We keep getting asked for a Cartesian palletizing cell by small food and parts packers who still stack by hand. We'd build it to order, one customer at a time, about 25 a year. Cases reach us on the customer's line at 745 mm above the floor. They're 280 to 360 mm long, 200 to 350 wide, 150 to 300 high and up to 25 kg, and some have no lid. We need 7 a minute over two shifts, stacked to 1.6 m including the pallet. That's a 144 mm high pallet, 1000 x 1200 or 800 x 1200, but only one size per customer. It comes and goes at floor level on a hand pallet truck. Each case should land within 5 mm of its place, with gaps of no more than 15 mm between neighbours. Resetting for another case with hand tools is fine.

Space is what loses us orders. With its doors shut the whole thing, infeed included, has to fit 2.0 x 4.2 m of floor and stay under 4.9 m of ceiling at full height. Keep it below 1.5 t so a normal forklift can place it. Customers give us 400 V three-phase, 5 kW, and air at 6 bar. The halls are dry but full of cardboard dust, at 5 to 40 °C.

It must be fully enclosed and stop before anyone can get in. We'll CE-mark it against EN 415-4. I want parts and our own labour under 45,000 euros, with no tooling we'd have to pay back over hundreds of cells. How you make it and who you buy from is up to you.

**Design reasoning**

**How high the head must go, and what the ceiling allows**

I start with the vertical stroke, because the ceiling limits it. Some cases have no lid, so suction cups are out and I clamp two opposite sides. The jaws reach 75 mm down the case, which keeps its top 5 mm clear of the gripper's lowest crosspiece. Setting a 150 mm case on an empty pallet puts the jaw tips at 144 + 150 - 75 = 219 mm. Carrying a 300 mm case over a finished 1.6 m stack puts them at 1,825 mm. I give the tool 1,700 mm of stroke, with the tips running from 191 to 1,891 mm.

A one-piece mast would be simplest. At its lowest it must still fill the carriage's upper guide blocks, which end at 3,156 mm. Raised by 1,700 its top stands at 4,856, and the cable loop brings it to about 4.95 m. That misses the ceiling. So the mast has two stages: an outer one that moves 850 mm, and an inner one coupled to it by a belt over both ends of the outer mast, which moves twice as far. The loop then peaks at 4.38 m.

**Fitting everything into 2 m by 4.2 m**

Cases enter at the front and the pallet stands at the rear, behind the end of the conveyor. The base frame stops at y = 1,240 mm, so no beam crosses the floor where the pallet truck rolls in. A control cabinet beside the cell would add about 400 mm and break the width limit, so it stands inside the right front bay with its door in the wall. The price is that the head must stay clear of it. The drives hold a safe cross limit of +150 mm there.

**The bridge: one driven end**

The bridge can be driven at both ends or at one. A second 1 kW servo would push the connected load to 6 kW, and a second rail would need both side beams parallel to tenths of a millimetre after welding. Price and supply both say no. The left end runs on one size 25 rail with two blocks 440 mm apart. The right end rolls on two polyurethane wheels, which don't mind a beam slightly out of line.

About 288 kg moves along the cell, 180 kg of it carriage and masts. With the carriage far right and 4 m/s², the twisting moment about the rail is (180 x 1.22 + 108 x 0.77) x 4 = 1,210 N m. Over 0.44 m that is 2.8 kN sideways on each block, and this size carries several times that.

The servo gives 3.2 N m x 10 x 0.85 / 0.0407 m = 668 N; I rate it at 660 N continuously and 1,950 N at peak. Accelerating takes 288 x 4 = 1,150 N. The r.m.s. value over a 7 s cycle is about 490 N. At ratio 10 the bridge runs at 1.25 m/s. Ratio 20 would halve the speed, and the far corner would then take about 9.4 s, too slow for 7 a minute.

The cross axis uses the same servo, reducer, shaft, pulley and idlers: one set to make, buy and stock. Both pull along a fixed toothed belt. The idlers are 100 mm in diameter, since a steel-cord belt shouldn't bend backwards more tightly. A 6205 bearing in each drive plate stands close behind the pulley and takes most of the load. The pulley overhangs it by 37.5 mm and the reducer's hub sits 108 mm further back, so the hub is left with torque and about a third of the belt's pull.

**Lifting, and holding when the power goes**

I reckon 45 kg for the outer mast and 68 kg for everything on the inner one, load included. The inner load counts twice: (45 + 2 x 68) x 9.81 = 1,780 N, or 71 N m at the pinion's pitch radius of 40 mm. The 2 kW servo through ratio 20 gives about 2,450 N continuously. When its 12 N m brake falls, the gearbox sees 12 x 20 = 240 N m, against the 480 it is rated for. That is 6 kN at the teeth, three times the peak on the belt axes, so the lift gets a rack.

The masts are welded from S235. A thick front plate carries the rails and a thin folded shell closes the box, 3.04 mm outside and 2.28 inside, with windows to save weight. Welding pulls such boxes out of true, so I mill the rail lands afterwards. The two cross rail seats on the bridge get the same treatment. The travel rail has no partner to be parallel to, so its bright bar is only drilled.

**A jaw thin enough to go between cases**

The rear paddle is fixed: 6.35 mm of steel and a 3 mm pad, 9.35 mm in all. Two 40 mm cylinders draw the front one in. On the rod side at 6 bar they pull 2 x 1,056 mm² x 0.6 = 1,267 N, which I take as 1,260 N. With friction of 0.6 the two pads hold 1,500 N, and 25 kg at 6 m/s² upwards needs 395 N. If a case bears only on the pad's lower edge, the paddle sees 1,260 x 90 = 113 N m where its two slots leave 94 mm of width. That is 180 MPa if all of the width helps, and 324 MPa if only the 52 mm strip in front of the anchor does. S235 could yield there, so it is S355. That leaves under a tenth to yield, and fatigue at the slots isn't in the sum: it has to be worked out and this load case tested, and the slots narrowed if either fails.

A check valve keeps the jaws shut if air fails. The conveyor's stop gate weighs about 3 kg and would sink whenever a stop dumps the air, so its cylinder has an end lock that holds it up. Two nuts on a rod limit the opening to 10 mm more than the case. The fixed pad always comes down at the conveyor's end stop, which is notched for it, so case length doesn't change the pick position.

**Making 25 a year**

Nothing justifies a casting or a special extrusion. The frame is sawn box section, welded and painted as one. Posts, cross beams and the long base tubes have 4 mm walls, with 4.76 only in the beams that carry a rail or wheels, because the thicker wall everywhere would add a fifth to those tubes. Sheet parts are laser cut and bent. Carriage plates are aluminium, since two axes have to accelerate them. Cheeks and plates are set true, screwed together and reamed as one for their dowels, which avoids costly bores but makes them a marked set.

Guard walls are made short and shimmed to the welded frame. The clear panes are polycarbonate. The longest grows 1.5 mm from its middle in 20 degrees of warmth, so its M5 screws pass 9 mm holes.

**Cables, assembly and service**

The axes' cables leave the cabinet's roof and pass up to three chains: along the right beam, across the bridge, and over the mast down to the wrist. The bridge is built on the bench and lowered onto its blocks. Masts, wrist and carriage are assembled lying down and hung on it. Then come the cross drive, chains and gripper, then guard walls with the sheets above them, cabinet and conveyor, with the doors, panes, stop gate and infeed tunnel last. The gripper comes off as a unit, by six M8 screws reached through holes in its spine. The two drive belts are tensioned with screws at one end, the mast's belt by jacking its pulleys apart.

**Check against the brief**

- Payload 25 kg: met by drives and grip. The pads press at 1,260 / (144 x 75) = 0.12 N/mm², so weak cartons need testing and perhaps lower pressure.
- 7 a minute over two shifts: not shown. The limit is 60 / 7 = 8.6 s, and the far corner of the top layer takes about 7 s, without settling time or the stops to change pallets. Both have to be timed over a whole pallet, and the life of guides, belts and gearboxes worked out.
- Case sizes: met, for cases that come no more than 40 mm off centre. The pads close from 415 to 255 mm. On 150 mm rods the conveyor's side guides would close no further than about 320 mm, and narrower cases could arrive off centre. Each guide has (320 - 200) / 2 = 60 mm further to go, so the four rods are 220 mm long and the guides close to 320 - 2 x 70 = 180 mm. Square front ends would stop an off-centre case, so each guide has a flared nose that leads it in. A case more than 40 mm aside still stops there, so the customer's line has to bring them nearer the middle than that. Resetting takes only hand tools: knobs hold the guides, and two spanners move the jaw's two locked nuts.
- Gaps of 15 mm: to be tested. With the fixed paddle facing the neighbour, a 10 mm gap leaves it only 0.65 mm, so placing errors must fit in the other 5. The front jaw needs about 20 mm, so patterns must build towards the free side.
- Placing within 5 mm: to be tested. The inner mast's blocks are only 220 mm apart, and at full reach any play in them grows about eightfold at the jaws.
- Stack of 1.6 m: met, with 66 mm under a 300 mm case.
- Pallets: both fit. The side guides are anchored to the floor for one width.
- Infeed at 745 mm: met. The first seven rollers have sleeves and stand 1.5 mm higher.
- Floor: met, 1.81 x 3.77 m over handles and buttons.
- Ceiling: met, 4.38 m.
- Mass: not shown. The budget is 1,220 kg, but stock tube sizes may bring it to 1,370, within a tenth of the 1,500 allowed, and a second mast belt comes on top. It has to be added up from the tubes as bought, and the forklift's lifting points settled.
- Supply: air met at 6 bar. Motor ratings total 4.76 kW at the shaft and controls take 0.24. Losses come on top, though the axes don't all run at full power together, so the peak draw is to be tested, and the axes' starts staggered if it passes 5 kW.
- Dust and 5 to 40 °C: to be tested. The cabinet has a sealed door and a filter fan.
- Full enclosure: missed at the top and at the infeed. EN 415-4: to be assessed. Guards and beams surround the cell up to 2.6 m, but it has no roof. One would have to clear masts that rise to 4.38 m, so I ask the buyer: may the cell stay open above its walls? The bridge's wheels run along the top of the side beams, though, and ISO 13857 puts a high risk out of a hand's reach only from 2.7 m up. The beams alone would leave the side walls 100 mm short of that, so a 3 mm aluminium sheet screwed to each carries them to 2.71 m. The front and rear walls still end at 2.6 m: the reach over them to the moving bridge has to be checked, or they need sheets too. Doors are interlocked, and after a stop their magnets hold until the drives have ramped down. If power fails they let go at once, so the axes' run-on has to be measured, or the doors need locks that take power to open. The infeed has photocells and a tunnel, not a light curtain. The jaws stay about 1.18 m behind the tunnel's mouth, but a person could crawl in over the rollers. A light curtain that lets only cases pass must go there and into the stop circuit, and its distance from the jaws has to be checked against the measured stopping time. Where the sensors stand that tell it a case from a person has to be worked out too, as only 45 mm of conveyor lies ahead of the tunnel.
- 45,000 euros: not costed. Parts and hours have to be totalled before release. One-ended drive, shared drive sets and no tooling serve it.

Two weak spots remain. The rear wheel carries most of 1.9 kN, because the mast hangs behind it, and needs a life test. A single belt holds the inner mast. If it breaks, the mast drops by up to 860 mm onto its end stop, with 68 x 9.81 x 0.86 = 570 J. The small buffer there isn't sized for that, as even the bridge's larger ones are rated for only 250 J, so a stronger stop has to be worked out and tested. The head also parks low over the conveyor before a door is released for a pallet change. That doesn't protect someone who goes in after any other stop, so safe entry is missed there. A second belt, able to hold the inner mast alone, must run beside the first, with a switch that stops the cell if either breaks; it makes the pulleys wider and the lift heavier. Its room has to be worked out: beside a second 30 mm belt the pulley forks grow from 85 to about 120 mm, in a mast 152 mm deep. The model below still lacks this belt and the light curtain, and no cell goes out without both.

design.py (build123d, millimetres) builds the pieces and their assembly, and ends with product, the parts list, where each made piece names the folder of its shop programs. Its other words: bodies: what moves as one, the first standing still; joins: how the copies of a body hold; joints: a tree, each at 0 in the pose drawn; couples: gears, screws, belts and cables; cables: drawn only; order: each copy with the way it comes from, and how far; show: about six seconds of the product at work; stands: false if it is held, hung or bolted down; mounted: what a wall, door or bench holds; yearly: how many are made in a year; spec: the ratings, loads, sizes and flows of such a product; drives: what moves each axis; tools: tool points with their payload; tolerances: datums, sizes and fits that matter, by piece. Part 1 of 7:

FILE: design.py
"""Enclosed Cartesian palletizing cell: bridge, carriage, telescopic mast, wrist and clamp over a roller infeed."""

import math
from contextlib import contextmanager
from functools import cache

from build123d import *


X, Y, Z = Vector(1, 0, 0), Vector(0, 1, 0), Vector(0, 0, 1)
CUT = Mode.SUBTRACT
SIDES = (1, -1)


def grid(xs, ys, zs):
    """Every combination of the given coordinates; a single number stands for a list of one."""
    xs, ys, zs = ([v] if isinstance(v, (int, float)) else v for v in (xs, ys, zs))
    return [(x, y, z) for x in xs for y in ys for z in zs]


def pm(half, middle=0):
    return (middle - half, middle + half)


def span(start, length):
    return (start, start + length)


def row(first, pitch, count):
    return [first + pitch * k for k in range(count)]


def ring(d, count, z, start=0):
    return [(d / 2 * math.cos(a), d / 2 * math.sin(a), z) for a in (math.radians(start + 360 * k / count) for k in range(count))]


def moved(points, by):
    return [tuple(Vector(p) + Vector(by)) for p in points]


# ---------------------------------------------------------------- stock and threads
T15, T19, T23, T30, T48, T64, T79, T95, T127, T159, T190, T254 = 1.52, 1.9, 2.28, 3.04, 4.76, 6.35, 7.94, 9.53, 12.7, 15.88, 19.05, 25.4
PANE = 5
PITCH = {4: 0.7, 5: 0.8, 6: 1, 8: 1.25, 10: 1.5, 12: 1.75, 16: 2, 22: 1.5, 25: 1.5}
CLEAR = {4: 4.5, 5: 5.5, 6: 6.6, 8: 9, 10: 11, 12: 13.5, 16: 18}
M5_SINK, M6_SINK, SPACER_D = (9.5, 7.5), (11, 6.5), 15.875
# Cheeks and plates, and mast foot and wrist plate, are set true, screwed together and reamed as one for their dowels; they stay a marked set, and the sliding side is opened up once they are parted.
DOWEL_L, DOWEL_HOLE, DOWEL_SEAT = 30, 8.02, 7.98  # 8 mm dowels slide in the one piece and are pressed into the other
RIVET_NUT = {5: (7, 4.5, 12), 6: (9, 5.5, 14), 8: (11, 6, 16), 10: (13, 7, 19)}  # body, and where the thread begins and ends
LONG_RIVET_NUT = {5: (7, 8, 15), 6: (9, 9, 17.5), 8: (11, 9.5, 19.5), 10: (13, 10.5, 23)}  # for walls of 3 to 5.5

# ---------------------------------------------------------------- frame: x from the centre line, y from the fascia, z from the floor
HALF, LENGTH, HEIGHT = 825, 2900, 2600
FRAME_WALL, BEAM_WALL = 4, T48  # the beams that carry a rail or a wheel have the thicker wall
BEAM_W, BEAM_H = 101.6, 203.2
BEAM_OUT = HALF - T30
BEAM_IN, BEAM_X, BEAM_LOW = BEAM_OUT - BEAM_W, BEAM_OUT - BEAM_W / 2, HEIGHT - BEAM_H
POST_W, POST_D, POST_OUT, POST_Y = 152.4, 203.2, 808, 30
POST_IN, POST_X, POST_BACK, POST_TOP = POST_OUT - POST_W, POST_OUT - POST_W / 2, POST_Y + POST_D, BEAM_LOW - T79
REAR_W, REAR_D, REAR_Y, REAR_BEAM_Y = 101.6, 152.4, 2735, 2780
REAR_X, REAR_BACK = POST_OUT - REAR_W / 2, REAR_Y + REAR_D
BASE_H, BASE_NOSE, BASE_END, BASE_WALL = 76.2, -185, 1240, 3
BASE_TOP = T190 + BASE_H
BASE_TIE_Y = (POST_Y, 770)
NOSE_SCREWS = grid(pm(35), 60, BASE_H)
FOOT_Y, RIB_X = (-105, 1150), 785
GUSSET_Y = (10, 82)
CAP_SCREW_Y, CAP_SCREW_Z = 28, row(28.6, 73, 3)
FASCIA_SCREWS = grid(row(-600, 400, 4), 85, 0)
PALLET_HALF, PALLET_Y, PALLET_GUIDE_Y = 510, 1470, 2170  # for a 1000 x 1200 pallet; for an 800 one the side guides are anchored 100 further in
PALLET_GUIDE_HALF, PALLET_GUIDE_H, FLARE_L, FLARE_ANGLE = 350, 50.8, 190, math.radians(15)
PALLET_SENSOR_Y, PALLET_SENSOR_Z = PALLET_Y - 70, (100, 200)  # one sees the pallet, the other looks along its deck

# ---------------------------------------------------------------- guards
GUARD, GUARD_WALL, BAR_H, KICK_H, DOOR_BAR = 38.1, 2.3, 76.2, 101.6, 50.8
GUARD_OUT, GUARD_LOW, GUARD_TOP = POST_OUT + GUARD, 100, 2394
BAR_Z, BAR_HOLE, BAR_X = (138, 1423, 2197), 19, (-497, 0, 497)
TAB_Y, TAB_Z = 68, pm(20)
FRONT_GAP, FRONT_HALF, FRONT_SCREW_X, PANE_TOP = 35, 728, 712, 2450
FRONT_SCREW_Z = {"low": (143, 342, 540), "middle": (652, 1000, 1348), "high": (1532, 1831, 2128)}
FRONT_BAR_Z = {"low": (BAR_Z[0] - BAR_HOLE,), "middle": (BAR_Z[1] - BAR_HOLE,), "high": (BAR_Z[1] + BAR_HOLE, BAR_Z[2] + BAR_HOLE)}
FRONT_SCREWS = {k: grid(pm(FRONT_SCREW_X), 0, FRONT_SCREW_Z[k]) + grid(BAR_X, 0, FRONT_BAR_Z[k]) for k in FRONT_BAR_Z}
COVER_BACK, COVER_SCREW_X, COVER_SEAM = POST_BACK + T19, 40, 2
COVER_L = (GUARD_TOP - GUARD_LOW - COVER_SEAM) / 2  # the right post's cover is in two lengths
COVER_LEVELS = row(GUARD_LOW, COVER_L + COVER_SEAM, 2)
COVER_SCREW_Z = [low + z for low in COVER_LEVELS for z in (150, COVER_L - 150)]
CABINET_STILE_Y, MID_Y, END_STILE_D = 843, 1345, 63.5
SHIM, SHIM_T = 32, T30  # crossbars and walls are made short by a shim, which is picked to suit the welded frame
WALL_END = REAR_Y - SHIM_T
BAY_Y = (MID_Y + 2 * BAR_H, WALL_END - END_STILE_D)
BAY_MID = sum(BAY_Y) / 2
LINTEL_Z, KICK_SCREW_Z, BEAM_SCREW_Z = 2032, 134, 2426
STILE_SCREW_Z, END_SCREW_X, END_SCREW_Z = row(385, 597, 4), 24, (500, 1250, 2000)
BAY_SCREW_Y, BAY_STILE_Y = row(BAY_MID - 490, 490, 3), (1483, WALL_END - END_STILE_D / 2)
TOP_SCREW_Y, SLIM_SCREW_Y, LINTEL_SCREW_Z = row(300, 495, 3), (1000, 1290), pm(BAR_HOLE, LINTEL_Z + BAR_H / 2)
BAY_SCREWS = grid(0, BAY_STILE_Y, STILE_SCREW_Z) + grid(0, BAY_SCREW_Y, KICK_SCREW_Z)
SLIM_SCREWS = grid(0, CABINET_STILE_Y + GUARD / 2, STILE_SCREW_Z[:3]) + grid(0, SLIM_SCREW_Y, (KICK_SCREW_Z, LINTEL_SCREW_Z[0]))
DOOR_LOW, DOOR_H, SIDE_DOOR_W, REAR_DOOR_W, DOOR_GAP = 105, 2245, 1100, 755, 3
DOOR_SCREW_Z, HINGE_Z, HINGE_R = row(120, 668, 4), (250, 1050, 2020), 8
HANDLE_Z, LOCK_Z, REAR_LOCK_Z, KEY_SCREWS = pm(250, 1180), (1195, 1325), 2222, pm(11)
SIDE_HANDLE_IN, SIDE_HANDLE_OUT, REAR_HANDLE = 1000, 940, 660
HEADER_Y, HEADER_HALF, LOCK_SCREWS, LOCK_X = 2851, 555, (75, 165), 6
LOCK_Y, ARMATURE_T = MID_Y - 49, 12
STATION_Y, STATION_Z, STATION_SCREWS, STATION_T = MID_Y + BAR_H + 22, 1100, pm(100), 36  # a push-button box beside each way in
INFEED_HALF = 295  # the front pane closes up to the conveyor's sides
SCREEN_LOW, SCREEN_TOP, SCREEN_SCREW_Y, SCREEN_SCREW_Z = 2535, 2710, row(150, 650, 5), 2560  # the side walls end above a hand's reach (ISO 13857)

# ---------------------------------------------------------------- linear guides, ISO 12090 sizes: rail width, rail height, screw,
# counterbore and its depth, block width, block length, overall height, block holes across and along, block screw
GUIDE = {25: (23, 22, 6, 11, 9, 70, 84, 36, 57, 45, 8), 20: (20, 17.5, 5, 9.5, 8.5, 44, 77, 30, 32, 36, 5), 15: (15, 15, 4, 7.5, 5.3, 34, 61, 28, 26, 26, 4)}
RAIL_PITCH = 60


def rail_holes(length):
    count = int((length - 30) // RAIL_PITCH) + 1
    return row(-(count - 1) * RAIL_PITCH / 2, RAIL_PITCH, count)


# ---------------------------------------------------------------- drive set: origin on the reducer's flange, z toward the pulley
FLANGE_D, FLANGE_T, SPIGOT_D, SPIGOT_DEPTH, FLANGE_SCREWS = 180, 12, 115, 4.5, ring(150, 4, 0, 45)
SPIGOT_GROOVE = (76, SPIGOT_D + 0.3)  # the reducer floats in it until the shaft's bearing has centred it
WORM_CENTRES, REDUCER_Z, HUB_HALF, SHAFT_D, INPUT_X = 63, -100, 56, 25, 95  # size 63 worm reducer
SERVO, SERVO_SPIGOT, SERVO_SHAFT, SERVO_SCREWS, SERVO_NOSE = 100, 95, 19, ring(115, 4, 0, 45), 60  # 100 mm servo flange
SERVO_LENGTH, BRAKE_LENGTH, SERVO_PLUGS = 240, 300, (80, 35)
BELT_W, BELT_T, PULLEY_TEETH, BELT_PITCH, PULLEY_R = 30, 2.4, 32, 8, 40.06  # HTD 8M; the belt's teeth are left off
IDLER_R, IDLER_W, COLLAR = 50, 40, 10  # 100 is the least for an idler on the belt's back
MAST_PULLEY_TEETH, MAST_PULLEY_R = 24, 29.87
BELT_NIP = 0.2  # the idlers press the taut strand aside by this much
SEAT_Z = span(T159 + COLLAR, IDLER_W)
BELT_Z, IDLER_HALF = sum(SEAT_Z) / 2, PULLEY_R + BELT_T + IDLER_R
BEARING, SHAFT_BEARING = (12, 32, 10), (25, 52, 15)  # 6201 and 6205
SHAFT_BEARING_SEAT, SHAFT_JOURNAL, SHAFT_BEARING_Z = SHAFT_BEARING[1] - 0.012, SHAFT_BEARING[0] + 0.01, T159 - SHAFT_BEARING[2]  # K7 and k5
KEY_W, KEY_H, KEY_DEPTH, HUB_KEY, SEAT_KEY = 8, 7, 4, 56, 28  # DIN 6885
SHAFT_Z, WASHER_T = (REDUCER_Z - HUB_HALF + 1, SEAT_Z[1] - 1), T48
BLOCK_L, BLOCK_W, BLOCK_T, CLAMP_T = 80, 57.15, 22.225, 10
CLAMP_SCREWS, TENSION_Y = grid(pm(28), pm(21), 0), pm(11)
TOOTH_GAP, TOOTH_DEPTH, TOOTH_X = 5.56, 3.6, row(-4 * BELT_PITCH, BELT_PITCH, 9)
BUFFER_D, BUFFER_L, LARGE_BUFFER, BUFFER_STROKE = 40, 60, 63, 44
STRIKER_W, STRIKER_H = 70, 50
# The drives ramp down inside the ranges. Past each end a limit switch meets its cam, and then a buffer is met. A large buffer takes the bridge (225 J)
# or the carriage (140 J) from full speed, and the rails are longer than the blocks need by its stroke
SWITCH_L, SWITCH_GAP, SWITCH_HOLE, CAM_L, CAM_W, CAM_LEAD = 75, 3, 12.5, 60, 16, 3

# ---------------------------------------------------------------- travel axis
TRAVEL = (-100, 1800)
SEAT_W, SEAT_T, SEAT_TAP, TRAVEL_RAIL, TRAVEL_RAIL_Y = 31.75, T254, 16, 2530, 1465
ANCHOR_Y, TENSION_GAP, TRAVEL_BELT_X, TRAVEL_BUFFER_X = (45, 2800), 30, -695, 10 - BEAM_X
TRAVEL_BELT_Y = (ANCHOR_Y[0] + T127, ANCHOR_Y[1] - TENSION_GAP)

# ---------------------------------------------------------------- bridge and carriage: origin in the middle of the beam's lower front edge
BRIDGE_Y, BRIDGE_Z = 525, HEIGHT + SEAT_T + GUIDE[25][7] + T159
BRIDGE_X, BRIDGE_D, BRIDGE_H = (-760, 793), BEAM_W + SEAT_T, BEAM_H  # the depth is over the rails' seats
TRUCK_X, TRUCK_Y, TRUCK_BLOCK_Y, WING_Y = (-812, -520), (-243, 335), (-130, 310), -202
TRUCK_NOSE_X, TRAVEL_OVERRUN = -722, 8
TRUCK_BAY = (-670, 210)  # the mast's lower stop lug passes here while the carriage is in its buffer
TRUCK_NOSES = tuple(face + way * (LARGE_BUFFER + TRAVEL_OVERRUN + T127) - end - BRIDGE_Y for face, way, end in zip((ANCHOR_Y[0] + T127, ANCHOR_Y[1]), SIDES, TRAVEL))
TRAVEL_DRIVE = (-630, -95, 0)
TRAVEL_IDLERS = grid(TRAVEL_BELT_X + IDLER_R - BELT_NIP, pm(IDLER_HALF, TRAVEL_DRIVE[1]), -T159)
APRON_X, APRON_HALF, APRON_SCREW_X = -600, 72, pm(50)
APRON_SCREWS = moved(grid(APRON_SCREW_X, TRUCK_Y[0], -T159 / 2), X * APRON_X)
WHEEL_R, WHEEL_W, END_PLATE_SHOULDER = 31.5, 42, 122
WHEELS = grid(BRIDGE_X[1], pm(175, BRIDGE_D / 2), HEIGHT + WHEEL_R - BRIDGE_Z)
CROSS = (-450, 450)
CROSS_RAIL, CROSS_RAIL_Z, CROSS_BLOCK_X = 1470, (44, 164), pm(190)
SHOULDER_W, SHOULDER_H = 5, 3.175  # each cross rail lies against a milled shoulder
POCKET_X, POCKET_DEPTH, PLATE_T = 144, 2, 18  # the carriage plate is faced, and pocketed for the cross blocks
PLATE_Y = span(BRIDGE_D + GUIDE[25][7] - POCKET_DEPTH, PLATE_T)
CROSS_BUFFER, CROSS_OVERRUN = (sum(PLATE_Y) / 2, sum(CROSS_RAIL_Z) / 2), 5
PLATE_NOSES = (BRIDGE_X[0] + LARGE_BUFFER + CROSS_OVERRUN - CROSS[0], BRIDGE_X[1] - T127 - LARGE_BUFFER - CROSS_OVERRUN - CROSS[1])
PLATE_X, PLATE_Z, SHOULDER_Z, CROWN_HALF = (-235, 250), (4, 495), 330, 140
CROSS_DRIVE, FRONT_HALF_W, FRONT_CROWN, FRONT_LOW = (55, -25, 400), 195, 85, 210
CROSS_BELT_Y, CROSS_BELT_Z, CROSS_BELT_X = CROSS_DRIVE[1] + BELT_Z, BRIDGE_H + BLOCK_T, (-620, BRIDGE_X[1])
CROSS_IDLER_HALF = 60
CROSS_IDLERS = grid(pm(CROSS_IDLER_HALF, CROSS_DRIVE[0]), CROSS_DRIVE[1] + T159, CROSS_BELT_Z + BELT_T + IDLER_R - BELT_NIP)
LUG_GAP = 16
SPACER, SPACER_Z, SPACER_BOLTS = 44.45, 304, pm(11)  # square bars, each drawn up by two long bolts
SPACER_X = pm(FRONT_HALF_W - SPACER / 2 - T15, CROSS_DRIVE[0])
SPACER_Y = (CROSS_DRIVE[1] + T159, PLATE_Y[0])
HOOD_SCREW_Y, HOOD_SCREW_Z = (55, 110), 291
ARM_SCREWS = grid((-110, -60), CROSS_DRIVE[1], 262)

# ---------------------------------------------------------------- outer mast: origin at the foot of its front face
LIFT = (-350, 500)
MAST_Y, MAST_Z = BRIDGE_Y + PLATE_Y[1] + GUIDE[20][7], 2130
MAST_HALF, MAST_D, MAST_H = 101.6, 152.4, 1655
LAND_DEPTH = T79 - T64  # the rails lie on lands that are milled after welding, against the shoulders that this leaves
LIFT_RAIL, LIFT_RAIL_X, LIFT_RAIL_Z, LIFT_BLOCK_Z = 1580, pm(80), 810, (55, 440)
WINDOW_H, WINDOW_PITCH = 115, 180
FRONT_WINDOWS, SIDE_WINDOWS, SIDE_WINDOW_Y = row(446, WINDOW_PITCH, 6), row(310, WINDOW_PITCH, 7), 80
MODULE, PINION_TEETH, RACK_TEETH, RACK_W = 2, 40, 160, 20
PINION_R = MODULE * PINION_TEETH / 2
LIFT_DRIVE = (0, MAST_Y - BRIDGE_Y + MAST_D + T159 + SEAT_Z[1], 300)
RACK_Z = BRIDGE_Z + LIFT_DRIVE[2] - MAST_Z - 12 * math.pi * MODULE
RACK_HOLE_X, RACK_HOLES, RACK_SEAT_L = -PINION_R - 10, row(-437.5, 125, 8), 1000
INNER_HALF, INNER_H, INNER_Z = 50.8, 1575, 1275
TOOL_Y = MAST_Y + T64 + GUIDE[15][7] + INNER_HALF
INNER_RAIL, INNER_RAIL_X, INNER_RAIL_Z, INNER_BLOCK_Z = 1520, pm(30), 790, (50, 270)
INNER_WINDOWS = row(153, WINDOW_PITCH, 7)
FORK_X, FORK_Y, FORK_Z = INNER_HALF + T64 + BELT_T + MAST_PULLEY_R, 91, (32, MAST_H - 32)
FORK_GAP, FORK_BACK, FORK_SCREWS = IDLER_W / 2 + COLLAR, 24, grid(0, pm(28), (58, 96))
FORK_HALF, FORK_TAKE_UP, JACK_GAP = FORK_GAP + T127, (-7, 3), 10
INNER_CLAMP = (INNER_HALF, MAST_Y + FORK_Y - TOOL_Y, MAST_Z + SIDE_WINDOWS[2] - INNER_Z)
CHEEK_X = FORK_X + MAST_PULLEY_R + BELT_T
CHEEK_Y, CHEEK_Z, CHEEK_SCREW_Z = (PLATE_Y[1], LIFT_DRIVE[1] - T159), (90, 395), (110, 180, 245, 370)
CHEEK_MID, CHEEK_CLAMP_Z, CHEEK_DOWEL_Z = TOOL_Y - BRIDGE_Y, row(258, BLOCK_L + 2, 2), (145, 345)
STOP_LUG_Z = (BRIDGE_Z + CHEEK_Z[0] - BUFFER_L - LIFT[1] - 10 - T127 - MAST_Z, BRIDGE_Z + CHEEK_Z[1] + BUFFER_L - LIFT[0] + 10 - MAST_Z)
STOP_LUG_Y = 35
# The inner mast has an end stop of its own, so that it can't run out of its blocks: a lug at its top comes down on a buffer in the outer mast
CATCH_LUG, CATCH_BLOCK, CATCH_H, CATCH_SCREW_Z = 38.1, 44.45, 80, (-62, -30)
CATCH_AT = (T30 + CATCH_BLOCK / 2 - MAST_HALF, TOOL_Y - MAST_Y, INNER_Z + INNER_H - CATCH_LUG + LIFT[0] - 10 - BUFFER_L - MAST_Z)

# ---------------------------------------------------------------- cable chains: width, and radius of the bend
CHAIN_H, EAR, EAR_T, LINK, COMB_L = 34, 7, 6, 40, 20
TRAVEL_CHAIN, CROSS_CHAIN, MAST_CHAIN = (84, 125), (84, 100), 60
TRAVEL_CHAIN_X, TRAVEL_CHAIN_END, TRAVEL_BEND_Y, TRAVEL_RUN = 666, 500, 1450, 895
TRAVEL_TRAY_Z, TRAVEL_TRAY_Y = BRIDGE_Z - CHAIN_H - 2 * TRAVEL_CHAIN[1], (470, 2400)
TRAVEL_TRAY_SCREWS = grid(BEAM_IN, row(565, 450, 5), 2450)
TRAVEL_TRAY_FOOT, TRAVEL_TRAY_RELIEF = 70, 3  # chain and tray lie close to the beam, so that the mast passes them while the carriage is in its buffer
CROSS_CHAIN_Y, CROSS_TRAY_Z, CROSS_TRAY_X, CROSS_TRAY_HALF = -160, 56, (-40, 790), 62
CROSS_FIXED_END, CROSS_MOVING_END, CROSS_BEND_X = -10, -125, 465
TRAY_BRACKET_X, BEAM_SCREWS = (-36, 375, 760), grid(row(0, 250, 3), 0, 28)
CHAIN_SPACER = 60
MAST_CHAIN_X = (-CHEEK_X - T159 - CHAIN_SPACER - CHAIN_H / 2, -INNER_HALF + T23 + CHAIN_H / 2)
ARCH_R, ARCH_X, ARCH_Z = (MAST_CHAIN_X[1] - MAST_CHAIN_X[0]) / 2, sum(MAST_CHAIN_X) / 2, 1642
SADDLE_R, SADDLE_HALF, KEEPER_Z = ARCH_R - CHAIN_H / 2 - 0.5, 36, 1568
RISER_Z, RISER_EARS, DROP_Z, DROP_EARS = 190, 130, INNER_CLAMP[2] - 20, 20

# ---------------------------------------------------------------- wrist: origin on the axis, at the foot of the inner mast
WRIST_TOP = -T127
WRIST_LOW = WRIST_TOP - T190
FOOT_SCREWS, PLANET_SCREWS = grid(pm(63), pm(63), 0), ring(52, 4, 0, 45)
PLANET, PLANET_L, PLANET_SPIGOT, PLANET_SHAFT, WRIST_SERVO_SCREWS = 62, 85, 40, 14, ring(70, 4, 0, 45)  # 60 mm servo flange
HOUSING_D, HOUSING_H, HOUSING_PILOT = 140, 40, (95, 3)
RING_BORE, RING_SPLIT, RING_D, RING_H = 55, 84, 120, 15  # RU85 crossed roller ring
RING_Z = WRIST_LOW - HOUSING_H
OUTER_RING_SCREWS, INNER_RING_TAPS = ring(105, 8, 0), ring(65, 8, 0, 15)
INNER_RING_SCREWS = INNER_RING_TAPS[::2]  # two of the other four would break into the tool flange's holes
HUB_D, HUB_L, HUB_BOSS, TOOL_SCREWS, TOOL_PILOT = 100, 63, 50, ring(80, 6, 0), 50  # ISO 9409-1-80-6-M8
TOOL_DOWEL, FOOT_DOWELS = ring(80, 1, 0, 90), [(63, 30, 0), (-63, -30, 0)]
VALVE_AT, VALVE_SCREWS = (140, 0, 0), grid(0, pm(40), 0)

# ---------------------------------------------------------------- gripper: origin on the axis, under the spine
COLUMN_L, COLUMNS = 65, ring(156, 6, 0, 30)
GRIP_Z = INNER_Z + RING_Z - HUB_L - T159 - COLUMN_L - T127
SPINE_HALF, SPINE_W, JAW_RAIL, JAW_RAIL_Y, ACCESS_D = 260, 90, 340, -82, 15
# The rear paddle is fixed, and goes down beside the cases that are on the pallet; it leaves a gap of 10. The front one closes from 415 to 255.
JAW_Y, JAW_STROKE, JAW_HALF, JAW_DEPTH, JAW_BLOCKS, PADDLE_T, PAD_T = (-248, 173), 160, 75, 156, (42, 120), T64, 3
JAW_POSE = 45
CYLINDER, CYLINDER_BORE, CYLINDER_ROD, CYLINDER_ENDS, CYLINDER_HOLES = 54, 40, 16, 45, pm(19)  # ISO 21287, bore 40
JAW_CYLINDER = (76, -44, -31)
YOKE_GAP, YOKE_SCREW_X, MANIFOLD_AT = 28, (*pm(45), *pm(78)), (-60, -215, T127)
CARRIER_W, CARRIER_L, CARRIER_Z, JAW_ANCHOR = 50.8, 150, -GUIDE[20][7] - T254 / 2, (60, 57.15)
# A threaded rod on the front paddle passes the yoke. Two nuts on it are locked together so that the jaw opens 10 more than the case; they are drawn at their widest
STOP_ROD_L, STOP_ROD_Z = 230, -66

# ---------------------------------------------------------------- conveyor: origin on its centre line, under the front end of its sides
CONVEYOR_AT = (-20, -770, 572)
SIDE_X, SIDE_H, SIDE_L, SIDE_FLANGE = 250, 169, 1705, 48
SIDE_IN, FLANGE_X = SIDE_X - T30, 222
ROLLER_R, ROLLER_Z, ROLLER_Y, AXLE_D = 20, 153, row(25, 55, 30), 12
SLEEVED, SLEEVE_HALF, GROOVE_X, DRIVE_GROOVE_X, GROOVE_R, CORD = 7, 146, (-208, -174), 120, 15, 5
ZONES = {"infeed": (range(0, 13), 9), "buffer": (range(13, 25), 23), "pick": (range(25, 30), 26)}  # rollers, and the driven one
GEARMOTOR_X, GEARMOTOR_Z, GEARMOTOR_SCREWS = 143, -60, grid(0, pm(27), pm(27))
TRESTLE_Y, TRESTLE_FLOOR, TRESTLE_SCREW_Y = (110, 910, 1650), (0, BASE_TOP, BASE_TOP), pm(38)
LEG, LEG_WALL, LEG_X, LEG_Z, RUNG_Z = 50.8, 3, 267, (-342, -7), -203
LEG_OUT, LEG_TOP_SCREWS, RUNG_H = LEG_X + LEG / 2, (-60, -105), 31.75
RUNG_SCREWS, FLANGE_BLOCK_AT, FLANGE_BLOCK_SCREWS = grid(pm(190), 0, RUNG_H / 2), (-SIDE_X - 24, 760, SIDE_H + 4 + T30), grid(0, pm(45), 0)
SHOE_LOW, SHOE_H, SHOE_SCREWS, FOOT_HOLE = 105, 209, (145, 185), (0, -48, 9)
GATE_Y, GATE_STROKE, GATE_FOOT, GATE_TOP, GATE_OFFSET = ROLLER_Y[12] + 27.5, 60, 90, 225, 22 + T64 / 2  # yoke and blade keep 25 from the bridge, for fingers (ISO 13854)
GATE_RODS, GATE_YOKE_T, GATE_SINK, GATE_HOLES, GATE_BODY = grid(pm(43), 0, 0), 16, 8.5, pm(30), (60, 27, 104)
BLADE_SCREWS = grid(pm(22), GATE_OFFSET - T64 / 2, GATE_FOOT + GATE_YOKE_T / 2)
STOP_Y, STOP_SCREW_Z, COVER_SCREWS = 1665, (115, 150), grid(SIDE_X, 28, (45, 105))
TUNNEL_X, TUNNEL_Y, TUNNEL_TOP, OUTRIGGER_Y = 410, (45, 755), 714, (50, 690)
OUTRIGGER_IN, OUTRIGGER_OUT, OUTRIGGER_HOLE = (19, 35), (20, 58), 26
AIR_PLATE_END, AIR_PLATE_TOP, AIR_PLATE_SCREWS = 455, 308, grid(0, (110, 395), 285)
DRIVE_GUARD_Y = 600
ROOF_CLIP_Y, CLIP_HOLE = (95, 705), 20
AIR_UNIT_AT, VALVE_BOX_AT = (235, 150), (385, 60)
STAND_Y, STAND_Z, STAND_D, STAND_OFFSET = (162, 580, 1470), 100, 12.7, 14
STAND_LEFT_X, STAND_RIGHT_X, STAND_TOP = (-375, -310, -305), 290, 275
SHORT_ROD, LONG_ROD, GUIDE_ROD = 150, 270, 220  # the side guides close to 180 on theirs
GUIDE_BRACKET_Y, GUIDE_BRACKET_Z, GUIDE_Z, GUIDE_X, GUIDE_L = (890, 1110), (95, 125), 218, 205, 570
GUIDE_NOSE = (45, 80)  # how far the nose of a side guide flares out, and its length

# ---------------------------------------------------------------- cabinet: origin at the front lower corner of its back wall
PLINTH_H = 110
CABINET_AT = (440, 240, BASE_TOP + PLINTH_H)
CABINET_D, CABINET_W, CABINET_H, CABINET_DOOR, CABINET_LIP = 376, 600, 1800, 396, 40
STIFFENER_Y, STIFFENER_Z, DOOR_EARTH_Z = 109, (60, 1740), 480
PLINTH_SCREWS, FLOOR_SCREWS = grid((255, 325), (24, 576), 0), grid((60, 310), (24, 576), 0)
BACKPLATE_X, DIN_Z, DIN_SCREW_Y = 25, (900, 620), row(100, 200, 3)
SERVO_DRIVES, INVERTERS = grid(BACKPLATE_X, row(120, 90, 4), 1570), grid(BACKPLATE_X, row(120, 100, 3), 1180)
FILTER_AT, RESISTOR_AT = (BACKPLATE_X, 470, 1180), (BACKPLATE_X, 490, 1540)
ROOF_ENTRY, WALL_ENTRY, ENTRY_SCREWS, FAN_Z = (TRAVEL_CHAIN_X - CABINET_AT[0], 130, CABINET_H + T15), (0, 300, 110), pm(78), (300, 1600)
TOUCH_AT, TOUCH_SCREWS = (342, 1435), grid(0, pm(86), pm(64))
ISOLATOR_AT, BUTTON_AT, STOP_BUTTON_AT, LATCH_AT = (160, 1393), (235, 1276), (330, 1276), (62, 756)
MAINS_AT, CABINET_HINGE_Z, CABINET_HINGE_SCREWS = (110, 300, 0), FAN_Z, grid(CABINET_D, CABINET_W - 16, pm(25))
CABINET_EARTH, FRAME_EARTH, CONVEYOR_EARTH = (BACKPLATE_X, 470, 560), (400, BASE_TIE_Y[1] + 60, BASE_TOP), (SIDE_X, 1330, 30)
PANEL_HOLE = 22.5  # IEC 60947-5-1
INSIDE_STOP_AT = (250, CABINET_W, 1050)  # a second stop button faces into the cell


# ================================================================ features that many pieces share
def outline(*corners):
    """A flat face through corners (x, y) or (x, y, radius)."""
    if sum(a[0] * b[1] - a[1] * b[0] for a, b in zip(corners, corners[1:] + corners[:1])) < 0:
        corners = corners[::-1]
    points, turns = [Vector(c[0], c[1]) for c in corners], []
    for k, c in enumerate(corners):
        p, r = points[k], c[2] if len(c) > 2 else 0
        u, v = (points[k - 1] - p).normalized(), (points[(k + 1) % len(points)] - p).normalized()
        half = math.acos(max(-1, min(1, u.dot(v)))) / 2
        turns.append((p + u * r / math.tan(half), p + (u + v).normalized() * (r / math.sin(half) - r), p + v * r / math.tan(half)) if r else (p,))
    edges = []
    for turn, after in zip(turns, turns[1:] + turns[:1]):
        if len(turn) > 1:
            edges.append(Edge.make_three_point_arc(*turn))
        if (after[0] - turn[-1]).length > 1e-6:
            edges.append(Edge.make_line(turn[-1], after[0]))
    return Face(Wire(edges))


def panel(u, v, r=0):
    """A rectangle from u[0] to u[1] and v[0] to v[1], with round corners."""
    return outline((u[0], v[0], r), (u[1], v[0], r), (u[1], v[1], r), (u[0], v[1], r))


def folds(t, *line, radius=None):
    """The section of a bent sheet: one face follows the line, and the metal lies to its left."""
    radius, points = radius or t, [Vector(p) for p in line]
    ways = [(b - a).normalized() for a, b in zip(points, points[1:])]
    near, far = [], []
    for p, a, b in zip(points, ways[:1] + ways, ways + ways[-1:]):
        turn, q = a.cross(b).Z, p + Z.cross(a + b) * t / (1 + a.dot(b))
        bent = abs(turn) > 1e-6
        near.append((p.X, p.Y, bent * (radius + t * (turn > 0))))
        far.append((q.X, q.Y, bent * (radius + t * (turn < 0))))
    return outline(*near, *far[::-1])


def pad(face, axis, extent, mode=Mode.ADD):
    """Extrudes a sketch over extent along "x" (drawn as y, z), "y" (drawn as x, z) or "z" (drawn as x, y)."""
    plane, way = {"x": (Plane.YZ, X), "y": (Plane.XZ, Y), "z": (Plane.XY, Z)}[axis]
    faces = [(plane * f).translate(way * extent[0]) for f in (face if isinstance(face, list) else face.faces())]
    extrude(faces, amount=extent[1] - extent[0], dir=way, mode=mode)


def block(x, y, z, mode=Mode.ADD):
    with Locations((sum(x) / 2, sum(y) / 2, sum(z) / 2)):
        Box(abs(x[1] - x[0]), abs(y[1] - y[0]), abs(z[1] - z[0]), mode=mode)


def boss(d, points, way, length, mode=Mode.ADD):
    with Locations(*[Plane(p, z_dir=way).location for p in points]):
        Cylinder(d / 2, length, align=(Align.CENTER, Align.CENTER, Align.MIN), mode=mode)


def drill(d, points, way, depth):
    boss(d, points, way, depth, CUT)


def turned(*profile, mode=Mode.ADD, about=Plane.XY):
    """Revolves a half section of (radius, z) corners."""
    revolve(about.location * (Plane.XZ * outline(*profile)), Axis(about.origin, about.z_dir), mode=mode)


def tube(x, y, z, wall):
    """A length of box section that fills these extents; it runs along the longest."""
    extents = {"x": x, "y": y, "z": z}
    axis = max(extents, key=lambda k: extents[k][1] - extents[k][0])
    u, v = (extents[k] for k in "xyz" if k != axis)
    pad(panel(u, v, 2 * wall), axis, extents[axis])
    pad(panel((u[0] + wall, u[1] - wall), (v[0] + wall, v[1] - wall), wall), axis, extents[axis], CUT)


def windows(middle, width, levels, r=10):
    return [panel(pm(width / 2, middle), pm(WINDOW_H / 2, z), r) for z in levels]


def block_holes(size, across, along):
    """The screw pattern of guide blocks that stand at these places: (across, along) pairs."""
    return [(a + i, b + j) for a in across for b in along for i in pm(GUIDE[size][8] / 2) for j in pm(GUIDE[size][9] / 2)]


NUTS = {}  # for each thin-walled piece, its rivet nuts: thread, places on the outer face, and the way in
THICK_WALLED = ("Base tube", "Front post right", "Front post left", "Rear post", "Side beam right", "Side beam left", "Cross beam", "Motor bracket")


def nut_holes(piece, wall):
    for d, points, way in NUTS[piece]:
        drill(RIVET_NUT[d][0], points, way, wall)


def dowel_holes(points, way, depth):
    """Blind, reamed, and ending in the drill's point."""
    for p in points:
        turned((0, 0), (DOWEL_HOLE / 2, 0), (DOWEL_HOLE / 2, depth), (0, depth + 0.3 * DOWEL_HOLE), about=Plane(p, z_dir=way), mode=CUT)


def flipped(side, points):
    return [(side * x, y, z) for x, y, z in points]


def mirrored(nuts):
    return [(d, flipped(-1, points), Vector(-way.X, way.Y, way.Z)) for d, points, way in nuts]


def other_hand(part):
    with BuildPart() as p:
        add(part)
        mirror(about=Plane.YZ, mode=Mode.REPLACE)
    return p.part


# ================================================================ the list of pieces
PIECES = {}
STEEL, ALLOY, SHEET_ALLOY, SHAFT_STEEL, STAINLESS = "mild steel S235", "aluminium 6061-T6", "aluminium 5052-H32", "steel C45", "stainless steel 304"
HARD_ALLOY, BRASS = "aluminium 7075-T6", "brass C360"
GREY, BLACK, BLUE, WHITE = "#bfc3c5 paint", "#2a2b2e paint", "#b4d3d6 paint", "#e6e6e4 paint"
BRIGHT, ZINC, DARK = "aluminium", "zinc steel", "#222224 plastic"


def enter(make, entry):
    PIECES[make.__name__[5:].replace("_", " ").capitalize()] = entry
    return cache(make)


def made(material=STEEL, finish=GREY):
    return lambda make: enter(make, {"folder": make.__name__[5:], "material": material, "finish": finish})


def bought(name, material, finish, grams=None, **more):
    return lambda make: enter(make, {"bought": name, "material": material, "finish": finish, **({"grams": grams} if grams else {}), **more})


def threads(d, points, way, depth, male=False):
    return [{"male": male, "d": d, "pitch": PITCH[d], "from": list(p), "to": list(Vector(p) + way * depth)} for p in points]


# ================================================================ frame
FOOT_ANCHORS = grid(pm(LEG_X, CONVEYOR_AT[0]), CONVEYOR_AT[1] + TRESTLE_Y[1] + FOOT_HOLE[1] - POST_Y, BASE_H)
NUTS |= {
    "Base tube": [(10, NOSE_SCREWS, -Z), (8, moved(PLINTH_SCREWS, (CABINET_AT[0] - POST_X, CABINET_AT[1] - BASE_NOSE, BASE_H)), -Z)],
    "Base tie": [(8, FOOT_ANCHORS, -Z), (6, [(FRAME_EARTH[0], FRAME_EARTH[1] - BASE_TIE_Y[1], BASE_H)], -Z)],
    "Front post right": [(5, grid(FRONT_SCREW_X - POST_X, 0, [z - BASE_TOP for levels in FRONT_SCREW_Z.values() for z in levels]), Y),
                         (6, grid(-POST_W / 2, TAB_Y, [z + k - BASE_TOP for z in BAR_Z for k in TAB_Z]), X),
                         (6, grid(POST_W / 2 - COVER_SCREW_X, POST_D, [z - BASE_TOP for z in COVER_SCREW_Z]), -Y)],
    "Rear post": [(8, grid(REAR_W / 2 - END_SCREW_X, side * REAR_D / 2, [z - T190 for z in END_SCREW_Z]), Y * -side) for side in SIDES],
    "Side beam right": [(6, grid(BEAM_W / 2, SCREEN_SCREW_Y, SCREEN_SCREW_Z - BEAM_LOW), -X), (8, grid(BEAM_W / 2, (CAP_SCREW_Y, LENGTH - CAP_SCREW_Y), CAP_SCREW_Z), -X), (5, grid(BEAM_W / 2, BAY_SCREW_Y, BEAM_SCREW_Z - BEAM_LOW), -X),
                        (5, grid(BEAM_W / 2, TOP_SCREW_Y, BEAM_SCREW_Z - BEAM_LOW), -X), (6, moved(TRAVEL_TRAY_SCREWS, (-BEAM_X, 0, -BEAM_LOW)), X)],
    "Cross beam": [(6, moved(FASCIA_SCREWS, (0, -POST_Y, BEAM_H)), -Z)],
    "Door header": [(5, grid([side * (LOCK_X + x) for side in SIDES for x in LOCK_SCREWS], 0, -GUARD), Z)],
    "Travel tray": [(5, grid(pm(TRAVEL_CHAIN[0] / 2 + EAR), TRAVEL_CHAIN_END + 20 - TRAVEL_TRAY_Y[0], 0), -Z)]}
NUTS |= {"Front post left": mirrored(NUTS["Front post right"]), "Side beam left": mirrored(NUTS["Side beam right"][:3])}


@made()
def make_base_tube():
    with BuildPart() as p:
        tube(pm(POST_W / 2), (0, BASE_END - BASE_NOSE), (0, BASE_H), FRAME_WALL)
        nut_holes("Base tube", FRAME_WALL)
    return p.part


@made()
def make_base_cap():
    with BuildPart() as p:
        pad(panel(pm(POST_W / 2), (0, BASE_H), 2 * FRAME_WALL), "y", (0, T48))
    return p.part


@made()
def make_base_tie():
    with BuildPart() as p:
        tube(pm(POST_IN), (0, POST_D), (0, BASE_H), BASE_WALL)
        nut_holes("Base tie", BASE_WALL)
    return p.part


@made()
def make_foot():
    with BuildPart() as p:
        pad(panel(pm(115), pm(90), 10), "z", (0, T190))
        drill(CLEAR[16], grid(pm(96), pm(60), 0), Z, T190)  # M16 floor anchors
    return p.part


@made()
def make_rear_foot():
    with BuildPart() as p:
        pad(panel((-60, 125), (-90, 200), 10), "z", (0, T190))
        drill(CLEAR[16], grid((-25, 90), 160, 0) + [(90, 0, 0)], Z, T190)  # M16 floor anchors
    return p.part


@made()
def make_front_post_right():
    with BuildPart() as p:
        tube(pm(POST_W / 2), (0, POST_D), (0, POST_TOP - BASE_TOP), FRAME_WALL)
        nut_holes("Front post right", FRAME_WALL)
    return p.part


@made()
def make_front_post_left():
    return other_hand(make_front_post_right())


@made()
def make_rear_post():
    with BuildPart() as p:
        tube(pm(REAR_W / 2), pm(REAR_D / 2), (0, POST_TOP - T190), FRAME_WALL)
        nut_holes("Rear post", FRAME_WALL)  # alike on both faces: one for the end stile, one for the hinge stile
    return p.part


@made()
def make_front_post_cap():
    with BuildPart() as p:
        pad(panel(pm(POST_W / 2), (0, POST_D), 2 * FRAME_WALL), "z", (0, T79))
        drill(11, [(0, POST_D - 50, 0)], Z, T79)  # vent
    return p.part


@made()
def make_rear_post_cap():
    with BuildPart() as p:
        pad(panel(pm(REAR_W / 2), pm(REAR_D / 2), 2 * FRAME_WALL), "z", (0, T79))
        drill(11, [(0, 0, 0)], Z, T79)  # vent
    return p.part


@made()
def make_foot_rib():
    with BuildPart() as p:
        pad(outline((0, 0), (0, 410), (-32, 410, 12), (-55, 130, 260), (-165, 14), (-165, 0)), "x", (0, T159))
    return p.part


@made()
def make_rear_rib():
    with BuildPart() as p:
        pad(outline((0, 0), (66, 0), (66, 14), (24, 42, 50), (14, 125), (0, 125)), "y", pm(T95 / 2))
    return p.part


def gusset(width, height, radius):
    with BuildPart() as p:
        pad(outline((0, 0), (-width, 0), (-width, -30), (-28, -30, radius), (-28, -height), (0, -height)), "y", pm(T95 / 2))
    return p.part


@made()
def make_front_gusset():
    return gusset(170, 152, 110)


@made()
def make_rear_gusset():
    return gusset(125, 145, 90)


def side_beam(piece):
    with BuildPart() as p:
        tube(pm(BEAM_W / 2), (2 * T30, LENGTH - 2 * T30), (0, BEAM_H), BEAM_WALL)
        nut_holes(piece, BEAM_WALL)
    return p.part


@made()
def make_side_beam_right():
    return side_beam("Side beam right")


@made()
def make_side_beam_left():
    return side_beam("Side beam left")


@made()
def make_cross_beam():
    with BuildPart() as p:
        tube(pm(BEAM_IN), (0, BEAM_W), (0, BEAM_H), FRAME_WALL)
        nut_holes("Cross beam", FRAME_WALL)
    return p.part


@made()
def make_door_header():
    with BuildPart() as p:
        tube(pm(HEADER_HALF), pm(GUARD / 2), (-GUARD, 0), GUARD_WALL)
        nut_holes("Door header", GUARD_WALL)
    return p.part


@made()
def make_fascia():
    with BuildPart() as p:
        pad(folds(T23, (105, BEAM_H + T23), (0, BEAM_H + T23), (0, 0), (POST_Y - 2, 0), radius=2 * T23), "x", pm(BEAM_IN - 1))
        drill(CLEAR[6], moved(FASCIA_SCREWS, (0, 0, BEAM_H)), Z, T23)
    return p.part


@made()
def make_beam_cap():
    with BuildPart() as p:
        pad(folds(T30, (-BEAM_W - T30, 0), (0, 0), (0, CAP_SCREW_Y + 18)), "z", pm(BEAM_H / 2))
        drill(CLEAR[8], grid(0, CAP_SCREW_Y, [z - BEAM_H / 2 for z in CAP_SCREW_Z]), -X, T30)
    return p.part


# The travel rail has no partner to be parallel to: its bright bar is drilled after welding, and not milled
@made()
def make_rail_seat():
    with BuildPart() as p:
        block(pm(SEAT_W / 2), pm(TRAVEL_RAIL / 2), (0, SEAT_T))
        drill(6, grid(0, rail_holes(TRAVEL_RAIL), SEAT_T), -Z, SEAT_TAP)
    return p.part


@made()
def make_belt_anchor():
    with BuildPart() as p:
        pad(outline((-42, 0), (42, 0), (50, 6), (82, 6), (82, 101, 5), (-12, 101, 5), (-42, 25)), "y", (0, T127))
        block_x, belt_z = TRAVEL_BELT_X - BELT_T - BLOCK_T / 2 + BEAM_X, BRIDGE_Z - BELT_Z - HEIGHT
        drill(CLEAR[8], grid(block_x, 0, [belt_z + k for k in TENSION_Y]), Y, T127)
        drill(10, [(TRAVEL_BUFFER_X + BEAM_X, 0, BRIDGE_Z - T159 / 2 - HEIGHT)], Y, T127)
    return p.part


def rib():
    with BuildPart() as p:
        pad(outline((0, 0), (60, 0), (60, 8), (8, 36), (0, 36)), "x", pm(T95 / 2))
    return p.part


@made()
def make_anchor_rib():
    return rib()


@made()
def make_anchor_slide():
    """The rear belt block lies against it, so that the tension screws hardly bend."""
    with BuildPart() as p:
        pad(panel((0, TENSION_GAP + BLOCK_L - 10), pm(17)), "x", pm(T95 / 2))
    return p.part


@made()
def make_limit_cam():
    with BuildPart() as p:
        pad(panel(pm(CAM_L / 2), pm(CAM_W / 2), 2), "z", (0, T64))
    return p.part


@made(finish=BLACK)
def make_travel_tray():
    """The chain's ears stand on a flat foot, ahead of the flanges."""
    half, wall = TRAVEL_CHAIN[0] / 2 + 2 * T23, BEAM_IN - TRAVEL_CHAIN_X
    foot_half, relief = TRAVEL_CHAIN[0] / 2 + 2 * EAR + 6, span(TRAVEL_TRAY_FOOT, TRAVEL_TRAY_RELIEF)
    origin = Vector(TRAVEL_CHAIN_X, TRAVEL_TRAY_Y[0], TRAVEL_TRAY_Z)
    with BuildPart() as p:
        pad(folds(T23, (-half, 22), (-half, -T23), (wall, -T23), (wall, 85)), "y", (TRAVEL_TRAY_FOOT, TRAVEL_TRAY_Y[1] - TRAVEL_TRAY_Y[0]))
        pad(panel(pm(foot_half), (0, TRAVEL_TRAY_FOOT), 6), "z", (-T23, 0))
        pad([panel(ends, relief, 1) for ends in ((-foot_half, 3 * T23 - half), (wall - 3 * T23, foot_half))], "z", (-T23, 85), CUT)  # bend reliefs
        pad([panel(pm(30), span(y, 60), 8) for y in row(130, 110, 16)], "z", (-T23, 0), CUT)
        drill(CLEAR[6], moved(TRAVEL_TRAY_SCREWS, -origin), -X, T23)
        nut_holes("Travel tray", T23)
    return p.part


@made(finish=BLACK)
def make_pallet_guide():
    """Its flared ends lead in a pallet that comes 50 aside."""
    out, end = FLARE_L * math.sin(FLARE_ANGLE), PALLET_GUIDE_HALF + FLARE_L * math.cos(FLARE_ANGLE)
    with BuildPart() as p:
        pad(folds(T48, (out, end), (0, PALLET_GUIDE_HALF), (0, -PALLET_GUIDE_HALF), (out, -end)), "z", (14, PALLET_GUIDE_H))
        pad(folds(T48, (0, 20), (0, 0), (PALLET_GUIDE_H, 0)), "y", pm(PALLET_GUIDE_HALF - 25))
        drill(CLEAR[10], grid(34, row(-280, 280, 3), 0), Z, T48)
    return p.part


@made(finish=BLACK)
def make_sensor_bracket():
    with BuildPart() as p:
        pad(folds(T48, (-60, 0), (0, 0), (0, PALLET_SENSOR_Z[1] + 20)), "x", pm(35))
        drill(CLEAR[10], grid(pm(20), -38, 0), Z, T48)
        drill(SWITCH_HOLE, grid(0, 0, PALLET_SENSOR_Z), -Y, T48)
    return p.part


# ================================================================ guards
STILE_NUT_Z = [z - GUARD_LOW for z in STILE_SCREW_Z]
NUTS |= {
    "Crossbar": [(5, grid(BAR_X, 0, pm(BAR_HOLE)), Y)],
    "Bay stile right": [(5, grid(GUARD / 2, BAY_STILE_Y[0] - MID_Y - BAR_H, STILE_NUT_Z), -X)],
    "End stile right": [(5, grid(GUARD, 0, STILE_NUT_Z), -X)],
    "Cabinet stile": [(5, grid(GUARD, 0, STILE_NUT_Z[:3]), -X)],
    "Cabinet lintel": [(5, moved(grid(GUARD, SLIM_SCREW_Y, LINTEL_SCREW_Z[0]) + grid(GUARD, TOP_SCREW_Y, LINTEL_SCREW_Z[1]), (0, -COVER_BACK, -LINTEL_Z)), -X)],
    "Short kick rail": [(5, grid(GUARD, [y - CABINET_STILE_Y - GUARD for y in SLIM_SCREW_Y], KICK_SCREW_Z - GUARD_LOW), -X)],
    "Long kick rail": [(5, grid(GUARD, [y - BAY_MID for y in BAY_SCREW_Y], KICK_SCREW_Z - GUARD_LOW), -X)],
    "Door stile": [(5, grid(0, 0, DOOR_SCREW_Z), -Y)],
    "Lock stile": [(5, grid(0, 0, DOOR_SCREW_Z), -Y), (5, grid(0, -GUARD, [z + k for z in (*LOCK_Z, REAR_LOCK_Z) for k in KEY_SCREWS]), Y)],
    "Side door rail": [(5, [(0, 0, 0)], -Y)],
    "Rear door rail": [(5, [(0, 0, 0)], -Y)]}
NUTS |= {f"{piece} left": mirrored(NUTS[f"{piece} right"]) for piece in ("Bay stile", "End stile")}
NUTS["Bay stile left"] += [(5, grid(-GUARD / 2, STATION_Y - MID_Y - BAR_H, [STATION_Z + k - GUARD_LOW for k in STATION_SCREWS]), X)]
NUTS["Hinge stile left"] = [(5, grid(-4, 0, [STATION_Z + k - DOOR_LOW for k in STATION_SCREWS]), X)]


@made(finish=BLACK)
def make_crossbar():
    with BuildPart() as p:
        tube(pm(POST_IN - SHIM_T - T48), (0, GUARD), pm(BAR_H / 2), GUARD_WALL)
        nut_holes("Crossbar", GUARD_WALL)
    return p.part

@made(finish=BLACK)
def make_crossbar_tab():
    with BuildPart() as p:
        pad(panel((0, TAB_Y + 16), pm(BAR_H / 2), 4), "x", pm(T48 / 2))
        drill(CLEAR[6], grid(-T48 / 2, TAB_Y, TAB_Z), X, T48)
    return p.part


@made(finish=ZINC)
def make_shim():
    with BuildPart() as p:
        pad(panel(pm(SHIM / 2), pm(SHIM / 2), 3), "z", (0, SHIM_T))
        drill(CLEAR[8], [(0, 0, 0)], Z, SHIM_T)
    return p.part


def post_cover(length, levels):
    with BuildPart() as p:
        pad(folds(T19, (0, 0), (GUARD, 0), (GUARD, POST_D + T19), (-COVER_SCREW_X - 20, POST_D + T19), radius=T30), "z", (0, length))
        drill(CLEAR[6], grid(-COVER_SCREW_X, POST_D, [z - GUARD_LOW for z in levels]), Y, T19)
    return p.part


@made(finish=BLACK)
def make_post_cover_right():
    return post_cover(COVER_L, COVER_SCREW_Z[:2])


@made(finish=BLACK)
def make_post_cover_left():
    return other_hand(post_cover(GUARD_TOP - GUARD_LOW, COVER_SCREW_Z))


@made(finish=BLACK)
def make_floor_stile():
    with BuildPart() as p:
        tube(pm(GUARD / 2), pm(BAR_H / 2), (0, GUARD_TOP - T64), GUARD_WALL)
    return p.part


@made(finish=BLACK)
def make_stile_foot():
    with BuildPart() as p:
        pad(panel((-70, 28), pm(50), 8), "z", (0, T64))
        drill(CLEAR[10], grid(-48, pm(28), 0), Z, T64)
    return p.part


@made(finish=BLACK)
def make_bay_stile_right():
    with BuildPart() as p:
        tube(pm(GUARD / 2), (0, BAR_H), (0, GUARD_TOP - GUARD_LOW), GUARD_WALL)
        nut_holes("Bay stile right", GUARD_WALL)
    return p.part


@made(finish=BLACK)
def make_bay_stile_left():
    with BuildPart() as p:
        tube(pm(GUARD / 2), (0, BAR_H), (0, GUARD_TOP - GUARD_LOW), GUARD_WALL)
        nut_holes("Bay stile left", GUARD_WALL)
    return p.part


@made(finish=BLACK)
def make_interlock_pad():
    with BuildPart() as p:
        pad(panel((52, 180), pm(24), 4), "z", (0, T127))
        drill(5, grid(LOCK_SCREWS, 0, 0), Z, T127)
    return p.part


def through_stile(points, way, depth):
    """An M8 screw's head passes the first wall and bears on the second."""
    drill(CLEAR[8], points, way, depth)
    drill(15, points, way, GUARD_WALL)


@made(finish=BLACK)
def make_end_stile_right():
    with BuildPart() as p:
        tube((GUARD - KICK_H, GUARD), pm(END_STILE_D / 2), (0, POST_TOP - GUARD_LOW), GUARD_WALL)
        nut_holes("End stile right", GUARD_WALL)
        through_stile(grid(-END_SCREW_X, -END_STILE_D / 2, [z - GUARD_LOW for z in END_SCREW_Z]), Y, END_STILE_D)
    return p.part


@made(finish=BLACK)
def make_hinge_stile_right():
    with BuildPart() as p:
        tube((-DOOR_BAR + 4, 4), pm(GUARD / 2), (0, DOOR_H), GUARD_WALL)
        through_stile(grid(-END_SCREW_X, GUARD / 2, [z - DOOR_LOW for z in END_SCREW_Z]), -Y, GUARD)
    return p.part


@made(finish=BLACK)
def make_end_stile_left():
    return other_hand(make_end_stile_right())


@made(finish=BLACK)
def make_hinge_stile_left():
    with BuildPart() as p:
        add(other_hand(make_hinge_stile_right()))
        nut_holes("Hinge stile left", GUARD_WALL)
    return p.part


@made(finish=BLACK)
def make_cabinet_stile():
    with BuildPart() as p:
        tube((0, GUARD), pm(GUARD / 2), (0, LINTEL_Z - GUARD_LOW), GUARD_WALL)
        nut_holes("Cabinet stile", GUARD_WALL)
    return p.part


@made(finish=BLACK)
def make_cabinet_lintel():
    with BuildPart() as p:
        tube((0, GUARD), (0, MID_Y - COVER_BACK), (0, BAR_H), GUARD_WALL)
        nut_holes("Cabinet lintel", GUARD_WALL)
    return p.part


@made(finish=BLACK)
def make_short_kick_rail():
    start = CABINET_STILE_Y + GUARD
    with BuildPart() as p:
        tube((0, GUARD), (0, MID_Y - start), (0, KICK_H), GUARD_WALL)
        nut_holes("Short kick rail", GUARD_WALL)
    return p.part


@made(finish=BLACK)
def make_long_kick_rail():
    with BuildPart() as p:
        tube((0, GUARD), pm(BAY_Y[1] - BAY_MID), (0, KICK_H), GUARD_WALL)
        nut_holes("Long kick rail", GUARD_WALL)
    return p.part


@made(finish=BLACK)
def make_bay_top_rail():
    with BuildPart() as p:
        tube((0, GUARD), pm(BAY_Y[1] - BAY_MID), (-GUARD, 0), GUARD_WALL)
    return p.part


@made(finish=BLACK)
def make_door_lintel():
    with BuildPart() as p:
        tube((-GUARD, 0), (0, MID_Y - COVER_BACK), (-GUARD, 0), GUARD_WALL)
    return p.part


# Doors: x from the hinge edge, the outer face at y = 0, z from the lower edge.
@made(finish=BLACK)
def make_door_stile():
    with BuildPart() as p:
        tube(pm(DOOR_BAR / 2), (-GUARD, 0), (0, DOOR_H), GUARD_WALL)
        nut_holes("Door stile", GUARD_WALL)
    return p.part


@made(finish=BLACK)
def make_lock_stile():
    with BuildPart() as p:
        tube(pm(DOOR_BAR / 2), (-GUARD, 0), (0, DOOR_H), GUARD_WALL)
        nut_holes("Lock stile", GUARD_WALL)
    return p.part


def door_rail(piece, width):
    with BuildPart() as p:
        tube(pm(width / 2 - DOOR_BAR), (-GUARD, 0), pm(DOOR_BAR / 2), GUARD_WALL)
        nut_holes(piece, GUARD_WALL)
    return p.part


@made(finish=BLACK)
def make_side_door_rail():
    return door_rail("Side door rail", SIDE_DOOR_W)


@made(finish=BLACK)
def make_rear_door_rail():
    return door_rail("Rear door rail", REAR_DOOR_W)


def door_screws(width):
    """From the middle of the door's lower edge."""
    return grid(pm(width / 2 - DOOR_BAR / 2), 0, DOOR_SCREW_Z) + grid(0, 0, (DOOR_BAR / 2, DOOR_H - DOOR_BAR / 2))


PANE_HOLE = 9  # the longest pane grows 1.5 from its middle in 20 degrees of warmth


def door_pane(width, handles):
    with BuildPart() as p:
        pad(panel(pm(width / 2 - 13), (8, DOOR_H - 8), 6), "y", (0, PANE))
        drill(PANE_HOLE, door_screws(width) + grid([x - width / 2 for x in handles], 0, HANDLE_Z), Y, PANE)
    return p.part


@made("PC", "clear")
def make_side_door_pane():
    return door_pane(SIDE_DOOR_W, (SIDE_HANDLE_IN, SIDE_HANDLE_OUT))


@made("PC", "clear")
def make_rear_door_pane():
    return door_pane(REAR_DOOR_W, (REAR_HANDLE,))


FRONT_PANE_Z = {"low": GUARD_LOW, "middle": CONVEYOR_AT[2], "high": BAR_Z[1] + 2}
